Hello,

We build small hydraulic power units for presses and clamping fixtures. Each runs two cylinders or motors from one pump, and the pipework around the two valves is where we get leaks. We'd like a two-station parallel manifold for CETOP 3 valves to replace it. We need about 600 a year. It's a mid-priced product: sound, but no showpiece.

The valve faces are ISO 4401-03-02-0-05. Our valves are up to 48 mm wide and need at least 5 mm between them. Pump and tank hoses are G1/2 and must connect at either end. The actuator hoses are G3/8 and all leave at the front, where we also want a G1/4 gauge on pump pressure. Ports follow ISO 1179-1.

Some customers add a relief cartridge for a C-10-2 cavity between pump and tank. Supply that position closed and pressure-tight. We must be able to convert it with the manifold still mounted.

The valves are rated at 350 bar, so the manifold must be too, in the tank line as well, because people do shut return cocks by mistake. Each line gets a proof test at 1.5 times that. Flow is up to 35 L/min, and one valve may take it all. Pressure rises and falls about four times a minute, two shifts a day, for ten years. The oil is mineral, from -10 to 70 °C, and the workshops can be damp.

It sits on our flat base, held from above by two M6 screws 121 mm apart, which we must reach with the valves fitted. Some frames use end brackets instead, with four M8 screws on a 60 mm square at each end. Please stay within 155 mm long, 95 mm deep and 85 mm high, and under 6 kg.

Our manufacturer has ordinary turning, milling, grinding, sheet-metal and welding shops, with local suppliers for castings, forgings, extrusions, plating, mouldings and standard parts.

Regards,
Purchasing and Engineering

---

The hard case is 350 bar in every passage, tank side included. Four cycles a minute, 16 hours a day, 250 days a year for ten years makes 9.6 million pressure cycles. So I want thick walls, few joints and no welds. I set myself two rules: at least 5 mm between separate drilled oil passages, and yield no lower than 2.5 times working pressure.

**One block, and what it is made of**

Two single-station sections on tie rods would let us sell other station counts. But the joint needs a seal round each of two galleries. With seals about 18 mm across, 350 bar pushes the sections apart with 2 x 254 mm2 x 35 MPa = 17.8 kN. That buys nothing when the count is always two, so I use one block.

The mounting sets much of its size. Screws 121 mm apart with 8 mm beyond each axis give 137 mm of length. The 60 mm bracket square with 7.5 mm outside each axis gives 75 mm both ways. The stations are 55 mm apart, which leaves 7 mm between 48 mm valves. Each valve's outer side is then 51.5 mm from the middle, and the screw counterbores start at 54 mm, so a key goes straight down. The counterbores are 10 mm deep. An M6 x 75 screw then has 65 mm in the block and 10 mm in the base.

The thinnest pressure wall follows from this: 3.7 mm between an end port's thread (radius 10.48 mm) and the 6.6 mm screw hole. Taken as a thick ring of radii 10.48 and 14.2 mm, it sees 35 x (14.2² + 10.48²)/(14.2² - 10.48²) = 119 MPa. C45 steel yields at 305 MPa or more, a factor of 2.6. Aluminium 6082 at about 260 MPa gives 2.2, has no clear endurance limit over ten million cycles, and saves mass that the 6 kg limit doesn't call for. Steel it is.

A casting would need a pattern and cores, could be porous at the crossings, and would still need every port machined. At 600 a year I saw the blank from square bar, then mill and drill it.

**Getting four pad holes to two galleries**

P and T run from end to end, so either end can be piped. Stacked one above the other at the rear, both would need slanted drillings from the pads. Stacked at the front, they would block the work ports. Side by side at mid-height, only T needs a slant. The end ports are 35 mm apart, just enough for two 34 mm spot faces.

Each pad's A hole drops between the galleries and meets a 10 mm drilling that leaves under P to the lower front port. B drops straight into the upper front port. These ports sit 22 mm below and above mid-height, which keeps nearly 7 mm between them and the P gallery.

The P gallery is 15 mm in diameter and lies 1.5 mm behind its end ports. On the port axis it would cut the gauge thread after 11.8 mm, and ISO 1179-1 wants 12.5; set back, it leaves 13.3. The move also widens the overlap with the vertical P holes from 1.95 to 3.45 mm. It can't go much further, because the wall to the A drilling is down to 5.35 mm.

T is the awkward one. A vertical drop with a cross drilling would add a plug at each station. A slanted hole needs none, but the standard limits its mouth to 7.5 mm. Aimed at the gallery's axis it would slope 36 degrees, and a 6.3 mm drill would leave a mouth of 7.8 mm. At 32 degrees the mouth is 7.45 mm, and the hole's width still falls within that of the 13 mm gallery: 3.33 mm off axis plus 3.15 mm radius, against 6.5. A 4 degree sideways lean raises the wall to the A drilling from 4.1 to 5.2 mm.

Both galleries start off centre from flat port floors 19 mm across. That is why T is 13 mm: it is displaced by 2.55 mm, and a 15 mm drill would run over the edge of the floor.

**The relief position**

The cartridge goes in at the back, where a ring or socket spanner reaches it with the block mounted. Level with the galleries, its cavity would run straight into P, but the T gallery would cut its thread and the start of its seal bore. So I drop the cavity's axis to 23 mm above the underside and raise the T gallery by 2.5 mm. The cavity's thread then misses the gallery by 0.6 mm, and a recess 28 mm across under the thread opens into it. The recess also gives the tap room to run out.

At the far end a 10 mm pilot meets a riser drilled from below into P. The riser is the only drilling that needs a plug of its own. I buy a G1/4 socket plug with a profile seal and sink it in a 5.5 mm counterbore. Its 5 mm collar stays 0.5 mm below the mounting face.

The cavity is closed by a turned steel plug. An O-ring under its head keeps oil from the air, and one on its nose keeps P from T, with a PTFE back-up ring on each side because pressure can come from either. P alone pushes with 198 mm2 x 35 MPa = 6.9 kN. With the return shut as well, the full mouth counts: 449 x 35 = 15.7 kN. At 75 N m the preload would be 75/(0.2 x 0.02223) = 16.9 kN, only 1.2 kN more, and friction scatter could use that up. So I tighten the plug to 100 N m (the program's note still says 75), which gives 100/(0.2 x 0.02223) = 22.5 kN and still 16.9 kN if friction takes a quarter.

Slippery threads, at 0.15 instead of 0.2, would raise that to 30.0 kN. The plug's 7.3 mm of full thread then sees 30.0 kN / 241 mm2 = 124 MPa in shear, and its head 30.0 kN / 548 mm2 = 55 MPa round the neck. Drawn 11SMnPb30 yields at about 215 MPa in shear. The block's seat under the head sees 30.0 kN / 181 mm2 = 166 MPa, against 305.

**Making and assembling it**

The order of cuts matters: faces first, then flat-floored end ports, then galleries from both ends. Each slanted hole needs a tilted fixture and a small starting flat. Ports are spot-faced and tapped in one set-up, so seats are square to threads. Every crossing is deburred, the pads are ground, and the block is zinc plated with the seal bore masked, then flushed.

The profile seal goes onto the socket plug, which is screwed in from below. The cavity plug gets its head O-ring, then a back-up ring, the nose O-ring and the second back-up ring, and is screwed in from the rear and tightened to 100 N m. The proof test comes last.

**Check against the brief**

- Size: met. 137 x 83.5 x 75 mm, with the plug's head standing 8.5 mm proud.
- Mass: met, 5.1 kg.
- Valve faces: positions and mouths met (7.45 mm at most); flatness and roughness to be inspected after grinding. Valve gap met, 7 mm.
- Hose and gauge ports: met. Pump and tank connect at either end, the rest at the front. The unused end ports need plugs, which I leave to the installer.
- Screws, brackets and flat base: met.
- Relief position: conversion met, from the rear with the block mounted. The closed position's tightness is to be tested with both lines at 350 bar.
- 350 bar in all lines: the thinnest wall meets it by calculation, factor 2.6; the cavity plug's hold is to be tested. At a controlled 100 N m the cavity plug keeps 6.8 kN in hand with P and T both at 350 bar, but only 1.2 kN if friction takes a quarter. Still more scatter could use that up, so that a lifted head lets out a jet of oil. Before release the real scatter has to be checked by trial tightening. The underside plug meets 350 bar: it is sold for 400 bar, and the push of 214 mm2 x 35 MPa = 7.5 kN stays below its preload of 11.4 kN, or 8.5 kN after the same loss to friction.
- Proof at 525 bar: missed at the underside plug. It is pushed with 214 mm2 x 52.5 MPa = 11.2 kN against 11.4 kN of preload at 30 N m, and only 8.5 kN is left if friction takes a quarter. Before release its maker must confirm that it stays tight at 525 bar with the torque he sets, or I have to find a plug that does; the model still has the present one. The rest is to be tested, one line at a time: both lines together would load the cavity plug with 23.6 kN, more than its 22.5 kN of preload, and lift it.
- Ten years of cycles: to be tested. The crossings depend on good deburring.
- 35 L/min: pressure drop to be tested. Speeds are 3.3 m/s in P and 4.4 m/s in T, but 583 cm3/s through a 6.3 mm pad hole is 18.7 m/s. Opening the holes to 7.5 mm would cut the wall between A and the P gallery to 4.75 mm, so I accept the loss.
- Oil and temperature: met with nitrile and PTFE seals. Nitrile, the narrower of the two, serves in mineral oil from about -25 to 100 °C, against -10 to 70 °C.
- Damp workshops: zinc plated, corrosion to be tested.
- Price: not costed. The slanted holes and hand deburring are the items to watch.

Two other compromises remain. The T gallery passes 2.0 mm from the lead-in of the cavity's seal bore. With this plug there is tank oil on both sides there, so the wall carries no pressure difference. And the underside plug can't be reached until the block is off its base.

design.py (build123d, millimetres) builds the pieces and their assembly, and ends with product, the parts list, where each made piece names the folder of its shop programs. Its other words: bodies: what moves as one, the first standing still; flexible: thin and springy; order: each copy with the way it comes from, and how far; stands: false if it is held, hung or bolted down; mounted: what a wall, door or bench holds; part_of: the larger machine; yearly: how many are made in a year; spec: the ratings, loads, sizes and flows of such a product.

FILE: design.py
"""Two-station CETOP 3 parallel manifold in steel, 350 bar, with a plugged relief cavity."""

from collections import namedtuple
from math import radians, tan

from build123d import *


LENGTH, WIDTH, HEIGHT = 137, 75, 75
EDGE_CHAMFER = 1.6
RATED_BAR, PROOF_BAR = 350, 525
POINT_ANGLE, FLAT = 140, 180  # blind drillings end in the drill's point or in a flat floor

# Holes are placed from the middle of the face that they enter: Plane(middle, x axis, outward normal).
TOP = Plane((0, 0, HEIGHT), (1, 0, 0), (0, 0, 1))
UNDERSIDE = Plane((0, 0, 0), (1, 0, 0), (0, 0, -1))
FRONT = Plane((0, -WIDTH / 2, HEIGHT / 2), (1, 0, 0), (0, -1, 0))
BACK = Plane((0, WIDTH / 2, HEIGHT / 2), (1, 0, 0), (0, 1, 0))
RIGHT = Plane((LENGTH / 2, 0, HEIGHT / 2), (0, 1, 0), (1, 0, 0))
LEFT = Plane((-LENGTH / 2, 0, HEIGHT / 2), (0, -1, 0), (-1, 0, 0))

# Tapped holes: depths of full thread and of the core from the seat, and the core drill's point
Thread = namedtuple("Thread", "d pitch core mouth full drilled point", defaults=[POINT_ANGLE])
M5 = Thread(d=5, pitch=0.8, core=4.2, mouth=5.6, full=14.5, drilled=18.5)
M8 = Thread(d=8, pitch=1.25, core=6.8, mouth=9, full=13, drilled=18)
G1_4 = Thread(d=13.16, pitch=1.337, core=11.8, mouth=13.6, full=15, drilled=20)  # ISO 1179-1, tapped through into P
G3_8 = Thread(d=16.66, pitch=1.337, core=15.25, mouth=17.2, full=14, drilled=19.5)  # ISO 1179-1
G1_2 = Thread(d=20.96, pitch=1.814, core=19, mouth=21.6, full=15.5, drilled=22, point=FLAT)  # ISO 1179-1
C10 = Thread(d=22.23, pitch=1.814, core=20.5, mouth=23.9, full=16, drilled=22.4, point=FLAT)  # 7/8-14 UNF-2B
TAP_LEAD = 2  # pitches that the tap runs past the full thread: the longest lead of a form E tap

# Spot faces; the port letters that are hand-stamped beside them are not drawn
Seat = namedtuple("Seat", "d depth")
END_SEAT = Seat(34, 1.5)
WORK_SEAT = Seat(28, 0.7)
GAUGE_SEAT = Seat(25, 0.7)
CAVITY_SEAT = Seat(34, 0.5)
RISER_SEAT = Seat(21, 5.5)  # sinks the socket plug below the mounting face

# Ends: P port at the front, T port at the rear, bracket holes
END_PORT_Y = 17.5
BRACKET_SQUARE = 60
END_PORTS = [(-END_PORT_Y, 0), (END_PORT_Y, 0)]
BRACKET_HOLES = [(i * BRACKET_SQUARE / 2, j * BRACKET_SQUARE / 2) for i in (-1, 1) for j in (i, -i)]

# Galleries, drilled off centre from the flat floors of the end ports; rise is from mid-height
Gallery = namedtuple("Gallery", "d y rise")
P_GALLERY = Gallery(15, -16, 0)  # set back under the pads' P holes and clear of the gauge stud
T_GALLERY = Gallery(13, 17, 2.5)  # raised clear of the cavity's thread and seal bore

# Front: B ports above, A ports below, gauge port in the middle
STATION_PITCH = 55
STATIONS = (-STATION_PITCH / 2, STATION_PITCH / 2)
PORT_RISE = 22
A_PORTS = [(x, -PORT_RISE) for x in STATIONS]
B_PORTS = [(x, PORT_RISE) for x in STATIONS]
GAUGE_PORT = (0, 0)
A_BORE_D, A_BORE_DEPTH = 10, 41  # passes under the P gallery

# Top: valve pads to ISO 4401-03-02-0-05, in the standard's own coordinates
PAD = {"P": (21.5, 25.9), "A": (12.7, 15.5), "T": (21.5, 5.1), "B": (30.2, 15.5), "pin": (33, 31.75),
       "F1": (0, 0), "F2": (40.5, -0.75), "F3": (40.5, 31.75), "F4": (0, 31)}
OIL_D = 6.3
PIN_D = 4
PIN_DEPTH = 6
A_DEPTH = HEIGHT / 2 + PORT_RISE
B_DEPTH = HEIGHT / 2 - PORT_RISE + OIL_D / 2
P_DEPTH = 38  # opens into the rear side of the P gallery
T_SLOPE, T_DEPTH = (32, -4, 0), 42  # rearward into the T gallery, leaning clear of A

# Mounting holes for ISO 4762 M6 x 75
BOLT_SPAN = 121
BOLT_HOLES = [(-BOLT_SPAN / 2, 0), (BOLT_SPAN / 2, 0)]
COUNTERBORE_D, COUNTERBORE_MOUTH = 11, 13
BOLT_D, COUNTERBORE_DEPTH = 6.6, 10

# C-10-2 cavity: a recess under its thread opens into T, its nose leads through the riser to P
CAVITY_X, CAVITY_DROP = -7.5, 14.5
CAVITY = (CAVITY_X, CAVITY_DROP)
RISER = (CAVITY_X, -P_GALLERY.y)
RISER_THREAD = G1_4._replace(full=13.5, drilled=HEIGHT / 2 - RISER_SEAT.depth)
CONE_ANGLE, CONE_DEPTH = 15, 2.5  # SAE J1926-1 seat of the head O-ring
CONE_FOOT_D = C10.mouth - 2 * CONE_DEPTH * tan(radians(CONE_ANGLE))
RECESS_D, RECESS_W = 28, C10.drilled - C10.full  # side port all round the cartridge, and the tap's run-out
LEAD_IN_D, LEAD_IN_ANGLE = 17.6, 60
NOSE_BORE_D, NOSE_BORE_DEPTH = 15.87, 34  # H8
NOSE_DRILL_D, NOSE_DRILL_DEPTH = 15.5, 35
PILOT_D = 10  # meets the riser above the socket plug's thread
PILOT_DEPTH = WIDTH / 2 - CAVITY_SEAT.depth - P_GALLERY.y

# Plug for the C-10-2 cavity; 75 N m keeps it seated with P and T at the rated pressure
PLUG_HEX, PLUG_HEAD_D, PLUG_HEAD_H = 27, 30.5, 9
PLUG_CROWN_D, PLUG_CROWN_H = 26.5, 1.2
PLUG_NECK_D, PLUG_NECK_L = 19.4, 3
PLUG_THREAD_END, PLUG_LENGTH = 13, 33
PLUG_THREAD_D = 22.1  # 7/8-14 UNF-2A, in the middle of its limits once plated
PLUG_THREAD_CHAMFER = (PLUG_THREAD_D - PLUG_NECK_D) / 2
PLUG_NOSE_PLAY, PLUG_NOSE_CHAMFER = 0.08, 0.5  # the play takes up the zinc and the thread's run-out
PLUG_NOSE_D = NOSE_BORE_D - PLUG_NOSE_PLAY
GROOVE_D, GROOVE_W, GROOVE_START = 13.1, 4.8, 25.7

# Its seals: O-rings in 90 Shore A nitrile, back-up rings in PTFE
HEAD_RING = (19.18, 2.46)  # AS568-910
NOSE_RING = (12.42, 1.78)  # AS568-014
BACKUP_T, SCARF_ANGLE, SCARF_GAP = 1.2, 30, 0.2

# G1/4 socket plug with an ISO 1179-2 form E seal, tightened to 30 N m
SOCKET_PLUG_L, COLLAR_D, COLLAR_H = 12, 19, 5
SOCKET_HEX, SOCKET_DEPTH = 6, 7
SEAL_ID, SEAL_OD, SEAL_T, SEAL_GROOVE = 11.6, 16.5, 1.5, 1.2
UNDERCUT_L = 2

UP = (Align.CENTER, Align.CENTER, Align.MIN)
DOWN = (Align.CENTER, Align.CENTER, Align.MAX)


def pad_holes(*names):
    """Places on the top face, on both pads. A lies on the centre line, B toward the front."""
    ax, ay = PAD["A"]
    return [(x + ay - PAD[name][1], ax - PAD[name][0]) for x in STATIONS for name in names]


def tap_depth(thread):
    return round(thread.full + TAP_LEAD * thread.pitch, 1)


def on(face, places, depth=0, slope=(0, 0, 0)):
    return Locations([face.location * Pos(x, y, -depth) * Rot(*slope) for x, y in places])


def drilled_hole(d, depth, angle=POINT_ANGLE):
    Hole(d / 2, depth)
    if angle != FLAT:
        with Locations(Pos(0, 0, -depth) * Rot(180, 0, 0)):
            Cone(d / 2, 0, d / 2 / tan(radians(angle / 2)), align=UP, mode=Mode.SUBTRACT)


def tapped_hole(thread):
    drilled_hole(thread.core, thread.drilled, thread.point)
    CounterSinkHole(thread.d / 2, thread.mouth / 2, tap_depth(thread), 90)


def port(thread, seat):
    Hole(seat.d / 2, seat.depth)
    with Locations((0, 0, -seat.depth)):
        tapped_hole(thread)


def make_block():
    with BuildPart() as block:
        with BuildSketch() as plan:
            Rectangle(LENGTH, WIDTH)
            chamfer(plan.vertices(), EDGE_CHAMFER)
        extrude(amount=HEIGHT)
        chamfer(block.edges().filter_by(Plane.XY), EDGE_CHAMFER)

        # Galleries and ends
        for gallery in (P_GALLERY, T_GALLERY):
            with on(RIGHT, [(gallery.y, gallery.rise)]):
                Hole(gallery.d / 2)
        for end in (LEFT, RIGHT):
            with on(end, END_PORTS):
                port(G1_2, END_SEAT)
            with on(end, BRACKET_HOLES):
                tapped_hole(M8)

        # Work ports and gauge port
        with on(FRONT, A_PORTS + B_PORTS):
            port(G3_8, WORK_SEAT)
        with on(FRONT, A_PORTS):
            drilled_hole(A_BORE_D, A_BORE_DEPTH)
        with on(FRONT, [GAUGE_PORT]):
            port(G1_4, GAUGE_SEAT)

        # Valve pads
        with on(TOP, pad_holes("A")):
            drilled_hole(OIL_D, A_DEPTH)
        with on(TOP, pad_holes("B")):
            drilled_hole(OIL_D, B_DEPTH)
        with on(TOP, pad_holes("P")):
            drilled_hole(OIL_D, P_DEPTH)
        with on(TOP, pad_holes("T"), slope=T_SLOPE):
            drilled_hole(OIL_D, T_DEPTH)
        with on(TOP, pad_holes("pin")):
            drilled_hole(PIN_D, PIN_DEPTH)
        with on(TOP, pad_holes("F1", "F2", "F3", "F4")):
            tapped_hole(M5)

        # Mounting holes
        with on(TOP, BOLT_HOLES):
            Hole(BOLT_D / 2)
            CounterSinkHole(COUNTERBORE_D / 2, COUNTERBORE_MOUTH / 2, COUNTERBORE_DEPTH, 90)

        # Relief cavity and its riser to P
        with on(BACK, [CAVITY]):
            Hole(CAVITY_SEAT.d / 2, CAVITY_SEAT.depth)
        with on(BACK, [CAVITY], CAVITY_SEAT.depth):
            drilled_hole(C10.core, C10.drilled, C10.point)
            drilled_hole(NOSE_DRILL_D, NOSE_DRILL_DEPTH)
            drilled_hole(PILOT_D, PILOT_DEPTH)
            Cone(CONE_FOOT_D / 2, C10.mouth / 2, CONE_DEPTH, align=DOWN, mode=Mode.SUBTRACT)
            with Locations((0, 0, -CONE_DEPTH)):
                CounterSinkHole(C10.d / 2, CONE_FOOT_D / 2, C10.full - CONE_DEPTH, 90)
            with Locations((0, 0, -C10.drilled)):
                Cylinder(RECESS_D / 2, RECESS_W, align=UP, mode=Mode.SUBTRACT)
                CounterSinkHole(NOSE_BORE_D / 2, LEAD_IN_D / 2, NOSE_BORE_DEPTH - C10.drilled, LEAD_IN_ANGLE)
        with on(UNDERSIDE, [RISER]):
            port(RISER_THREAD, RISER_SEAT)
    return block.part


def make_cavity_plug():
    with BuildPart() as plug:
        with BuildSketch(Plane.XZ):
            Polygon((0, 0), (PLUG_HEAD_D / 2, 0), (PLUG_HEAD_D / 2, PLUG_HEAD_H - PLUG_CROWN_H),
                    (PLUG_CROWN_D / 2, PLUG_HEAD_H), (0, PLUG_HEAD_H), align=None)
        revolve(axis=Axis.Z)
        with BuildSketch():
            RegularPolygon(PLUG_HEX / 2, 6, major_radius=False)
        extrude(amount=PLUG_HEAD_H, mode=Mode.INTERSECT)
        with BuildSketch(Plane.XZ):  # neck and thread
            Polygon((0, 0), (0, -PLUG_THREAD_END), (PLUG_NECK_D / 2, -PLUG_THREAD_END),
                    (PLUG_THREAD_D / 2, -PLUG_THREAD_END + PLUG_THREAD_CHAMFER),
                    (PLUG_THREAD_D / 2, -PLUG_NECK_L - PLUG_THREAD_CHAMFER),
                    (PLUG_NECK_D / 2, -PLUG_NECK_L), (PLUG_NECK_D / 2, 0), align=None)
        revolve(axis=Axis.Z)
        Cylinder(PLUG_NOSE_D / 2, PLUG_LENGTH, align=DOWN)
        chamfer(plug.edges().sort_by(Axis.Z)[0], PLUG_NOSE_CHAMFER)
        with BuildSketch(Plane.XY.offset(-GROOVE_START)):
            Circle(NOSE_BORE_D / 2)
            Circle(GROOVE_D / 2, mode=Mode.SUBTRACT)
        extrude(amount=-GROOVE_W, mode=Mode.SUBTRACT)
    return plug.part


def make_o_ring(bore, cord):
    with BuildPart() as ring:
        Torus((bore + cord) / 2, cord / 2)
    return ring.part


def make_backup_ring():
    with BuildPart() as ring:
        Cylinder(NOSE_BORE_D / 2, BACKUP_T, align=DOWN)
        Hole(GROOVE_D / 2)
        with Locations(Pos(GROOVE_D / 2, 0, -BACKUP_T / 2) * Rot(SCARF_ANGLE, 0, 0)):
            Box(GROOVE_D / 2, GROOVE_D / 2, SCARF_GAP, mode=Mode.SUBTRACT)
    return ring.part


def make_plug_seal():
    with BuildPart() as seal:
        Cylinder(SEAL_OD / 2, SEAL_T, align=DOWN)
        Hole(SEAL_ID / 2)
    return seal.part


def make_socket_plug():
    with BuildPart() as plug:
        Cylinder(COLLAR_D / 2, COLLAR_H, align=UP)
        Cylinder(G1_4.d / 2, SOCKET_PLUG_L, align=DOWN)
        chamfer(plug.edges().sort_by(Axis.Z)[0], (G1_4.d - SEAL_ID) / 2)
        with BuildSketch(Plane.XY.offset(SEAL_GROOVE)):
            Circle(SEAL_OD / 2)
            Circle(SEAL_ID / 2, mode=Mode.SUBTRACT)
        extrude(amount=-SEAL_GROOVE - UNDERCUT_L, mode=Mode.SUBTRACT)
        with BuildSketch(Plane.XY.offset(COLLAR_H)):
            RegularPolygon(SOCKET_HEX / 2, 6, major_radius=False)
        extrude(amount=-SOCKET_DEPTH, mode=Mode.SUBTRACT)
    return plug.part


def point(face, place, depth):
    return list(face.from_local_coords((*place, -depth)))


def mate(name, face, place, depth=0, copy="Block-1"):
    return [copy, name, point(face, place, depth), list(face.z_dir)]


def flow(inlet_face, inlet, outlet_face, outlet):
    return {"of": "mineral oil", "bar": RATED_BAR, "bore": 6,
            "in": point(inlet_face, inlet, 2), "out": point(outlet_face, outlet, 2)}


if __name__ == "__main__":
    cavity = BACK.location * Pos(*CAVITY, -CAVITY_SEAT.depth)
    groove = cavity * Pos(0, 0, -GROOVE_START)
    riser = UNDERSIDE.location * Pos(*RISER, -RISER_SEAT.depth)
    backup_ring = make_backup_ring()
    assembly = Compound(children=[
        Location() * make_block(),  # Block-1
        cavity * make_cavity_plug(),  # Cavity plug-1
        cavity * Pos(0, 0, -HEAD_RING[1] / 2) * make_o_ring(*HEAD_RING),  # Head O-ring-1
        groove * Pos(0, 0, -GROOVE_W / 2) * make_o_ring(*NOSE_RING),  # Nose O-ring-1
        groove * backup_ring,  # Backup ring-1
        groove * Pos(0, 0, BACKUP_T - GROOVE_W) * backup_ring,  # Backup ring-2
        riser * make_socket_plug(),  # Socket plug-1
        riser * Pos(0, 0, SEAL_GROOVE) * make_plug_seal(),  # Plug seal-1
    ])

product = {
    "name": "CETOP 3 two-station parallel manifold",
    "yearly": 600,
    "part_of": "hydraulic power unit",
    "stands": False, "mounted": ["Block-1"],  # bolted to the unit by the installer's two M6 screws
    "pieces": {
        "Block": {"folder": "block", "material": "steel C45", "finish": "zinc steel",
                  "threads": [{"male": False, "d": C10.d, "pitch": C10.pitch,
                               "from": point(BACK, CAVITY, CAVITY_SEAT.depth + CONE_DEPTH),
                               "to": point(BACK, CAVITY, CAVITY_SEAT.depth + C10.full)}]},
        "Cavity plug": {"folder": "cavity_plug", "material": "free-cutting steel 11SMnPb30", "finish": "zinc steel",
                        "threads": [{"male": True, "d": C10.d, "pitch": C10.pitch,
                                     "from": [0, 0, -PLUG_NECK_L], "to": [0, 0, -PLUG_THREAD_END]}]},
        "Head O-ring": {"bought": "ORING {}x{}".format(*HEAD_RING), "material": "rubber NBR"},
        "Nose O-ring": {"bought": "ORING {}x{}".format(*NOSE_RING), "material": "rubber NBR"},
        "Backup ring": {"bought": "back-up ring for AS568-014, PTFE, scarf cut", "material": "PTFE",
                        "finish": "white plastic", "grams": 0.2, "flexible": True},
        "Socket plug": {"bought": "screw plug G1/4 ISO 1179-2 form E, hexagon socket 6, 400 bar",
                        "material": "steel", "finish": "zinc steel", "grams": 20,
                        "threads": [{"male": True, "d": G1_4.d, "pitch": G1_4.pitch,
                                     "from": [0, 0, -UNDERCUT_L], "to": [0, 0, -SOCKET_PLUG_L]}]},
        "Plug seal": {"bought": "profile sealing ring DIN 3869 for G1/4, nitrile, 400 bar",
                      "material": "rubber NBR", "finish": "black rubber", "grams": 0.2},
    },
    "bodies": {"manifold": ["Block-1"]},
    "order": [
        {"put": ["Block-1"]},
        {"group": "underside plug", "steps": [
            {"put": ["Socket plug-1"]},
            {"put": ["Plug seal-1"], "from": [0, 0, 1], "travel": 20}]},
        {"put": ["@underside plug"], "from": [0, 0, -1], "travel": 25},
        {"group": "sealed cavity plug", "steps": [
            {"put": ["Cavity plug-1"]},
            {"put": ["Head O-ring-1"], "from": [0, -1, 0], "travel": 40},
            {"put": ["Backup ring-1"], "from": [0, -1, 0], "travel": 15},
            {"put": ["Nose O-ring-1"], "from": [0, -1, 0], "travel": 15},
            {"put": ["Backup ring-2"], "from": [0, -1, 0], "travel": 15}]},
        {"put": ["@sealed cavity plug"], "from": [0, 1, 0], "travel": 45},
    ],
    "spec": {
        "size": [LENGTH, WIDTH + PLUG_HEAD_H - CAVITY_SEAT.depth, HEIGHT],
        "grams": 5100,
        "loads": [{"in": "Block-1", "bar": RATED_BAR}],
        "mates": [*[mate("NG6 subplate", TOP, place) for place in pad_holes("F1")],
                  *[mate("G1/2 port", end, place, END_SEAT.depth) for end in (LEFT, RIGHT) for place in END_PORTS],
                  *[mate("G3/8 port", FRONT, place, WORK_SEAT.depth) for place in A_PORTS + B_PORTS],
                  mate("G1/4 port", FRONT, GAUGE_PORT, GAUGE_SEAT.depth),
                  mate("cavity 10", BACK, CAVITY, CAVITY_SEAT.depth),
                  mate("cartridge 10", BACK, CAVITY, CAVITY_SEAT.depth, "Cavity plug-1")],
        "flows": [*[flow(RIGHT, END_PORTS[0], TOP, hole) for hole in pad_holes("P")],
                  flow(LEFT, END_PORTS[1], FRONT, GAUGE_PORT),
                  *[flow(TOP, hole, FRONT, place) for hole, place in zip(pad_holes("A"), A_PORTS)],
                  *[flow(TOP, hole, FRONT, place) for hole, place in zip(pad_holes("B"), B_PORTS)],
                  *[flow(TOP, hole, RIGHT, END_PORTS[1]) for hole in pad_holes("T")]],
    },
}
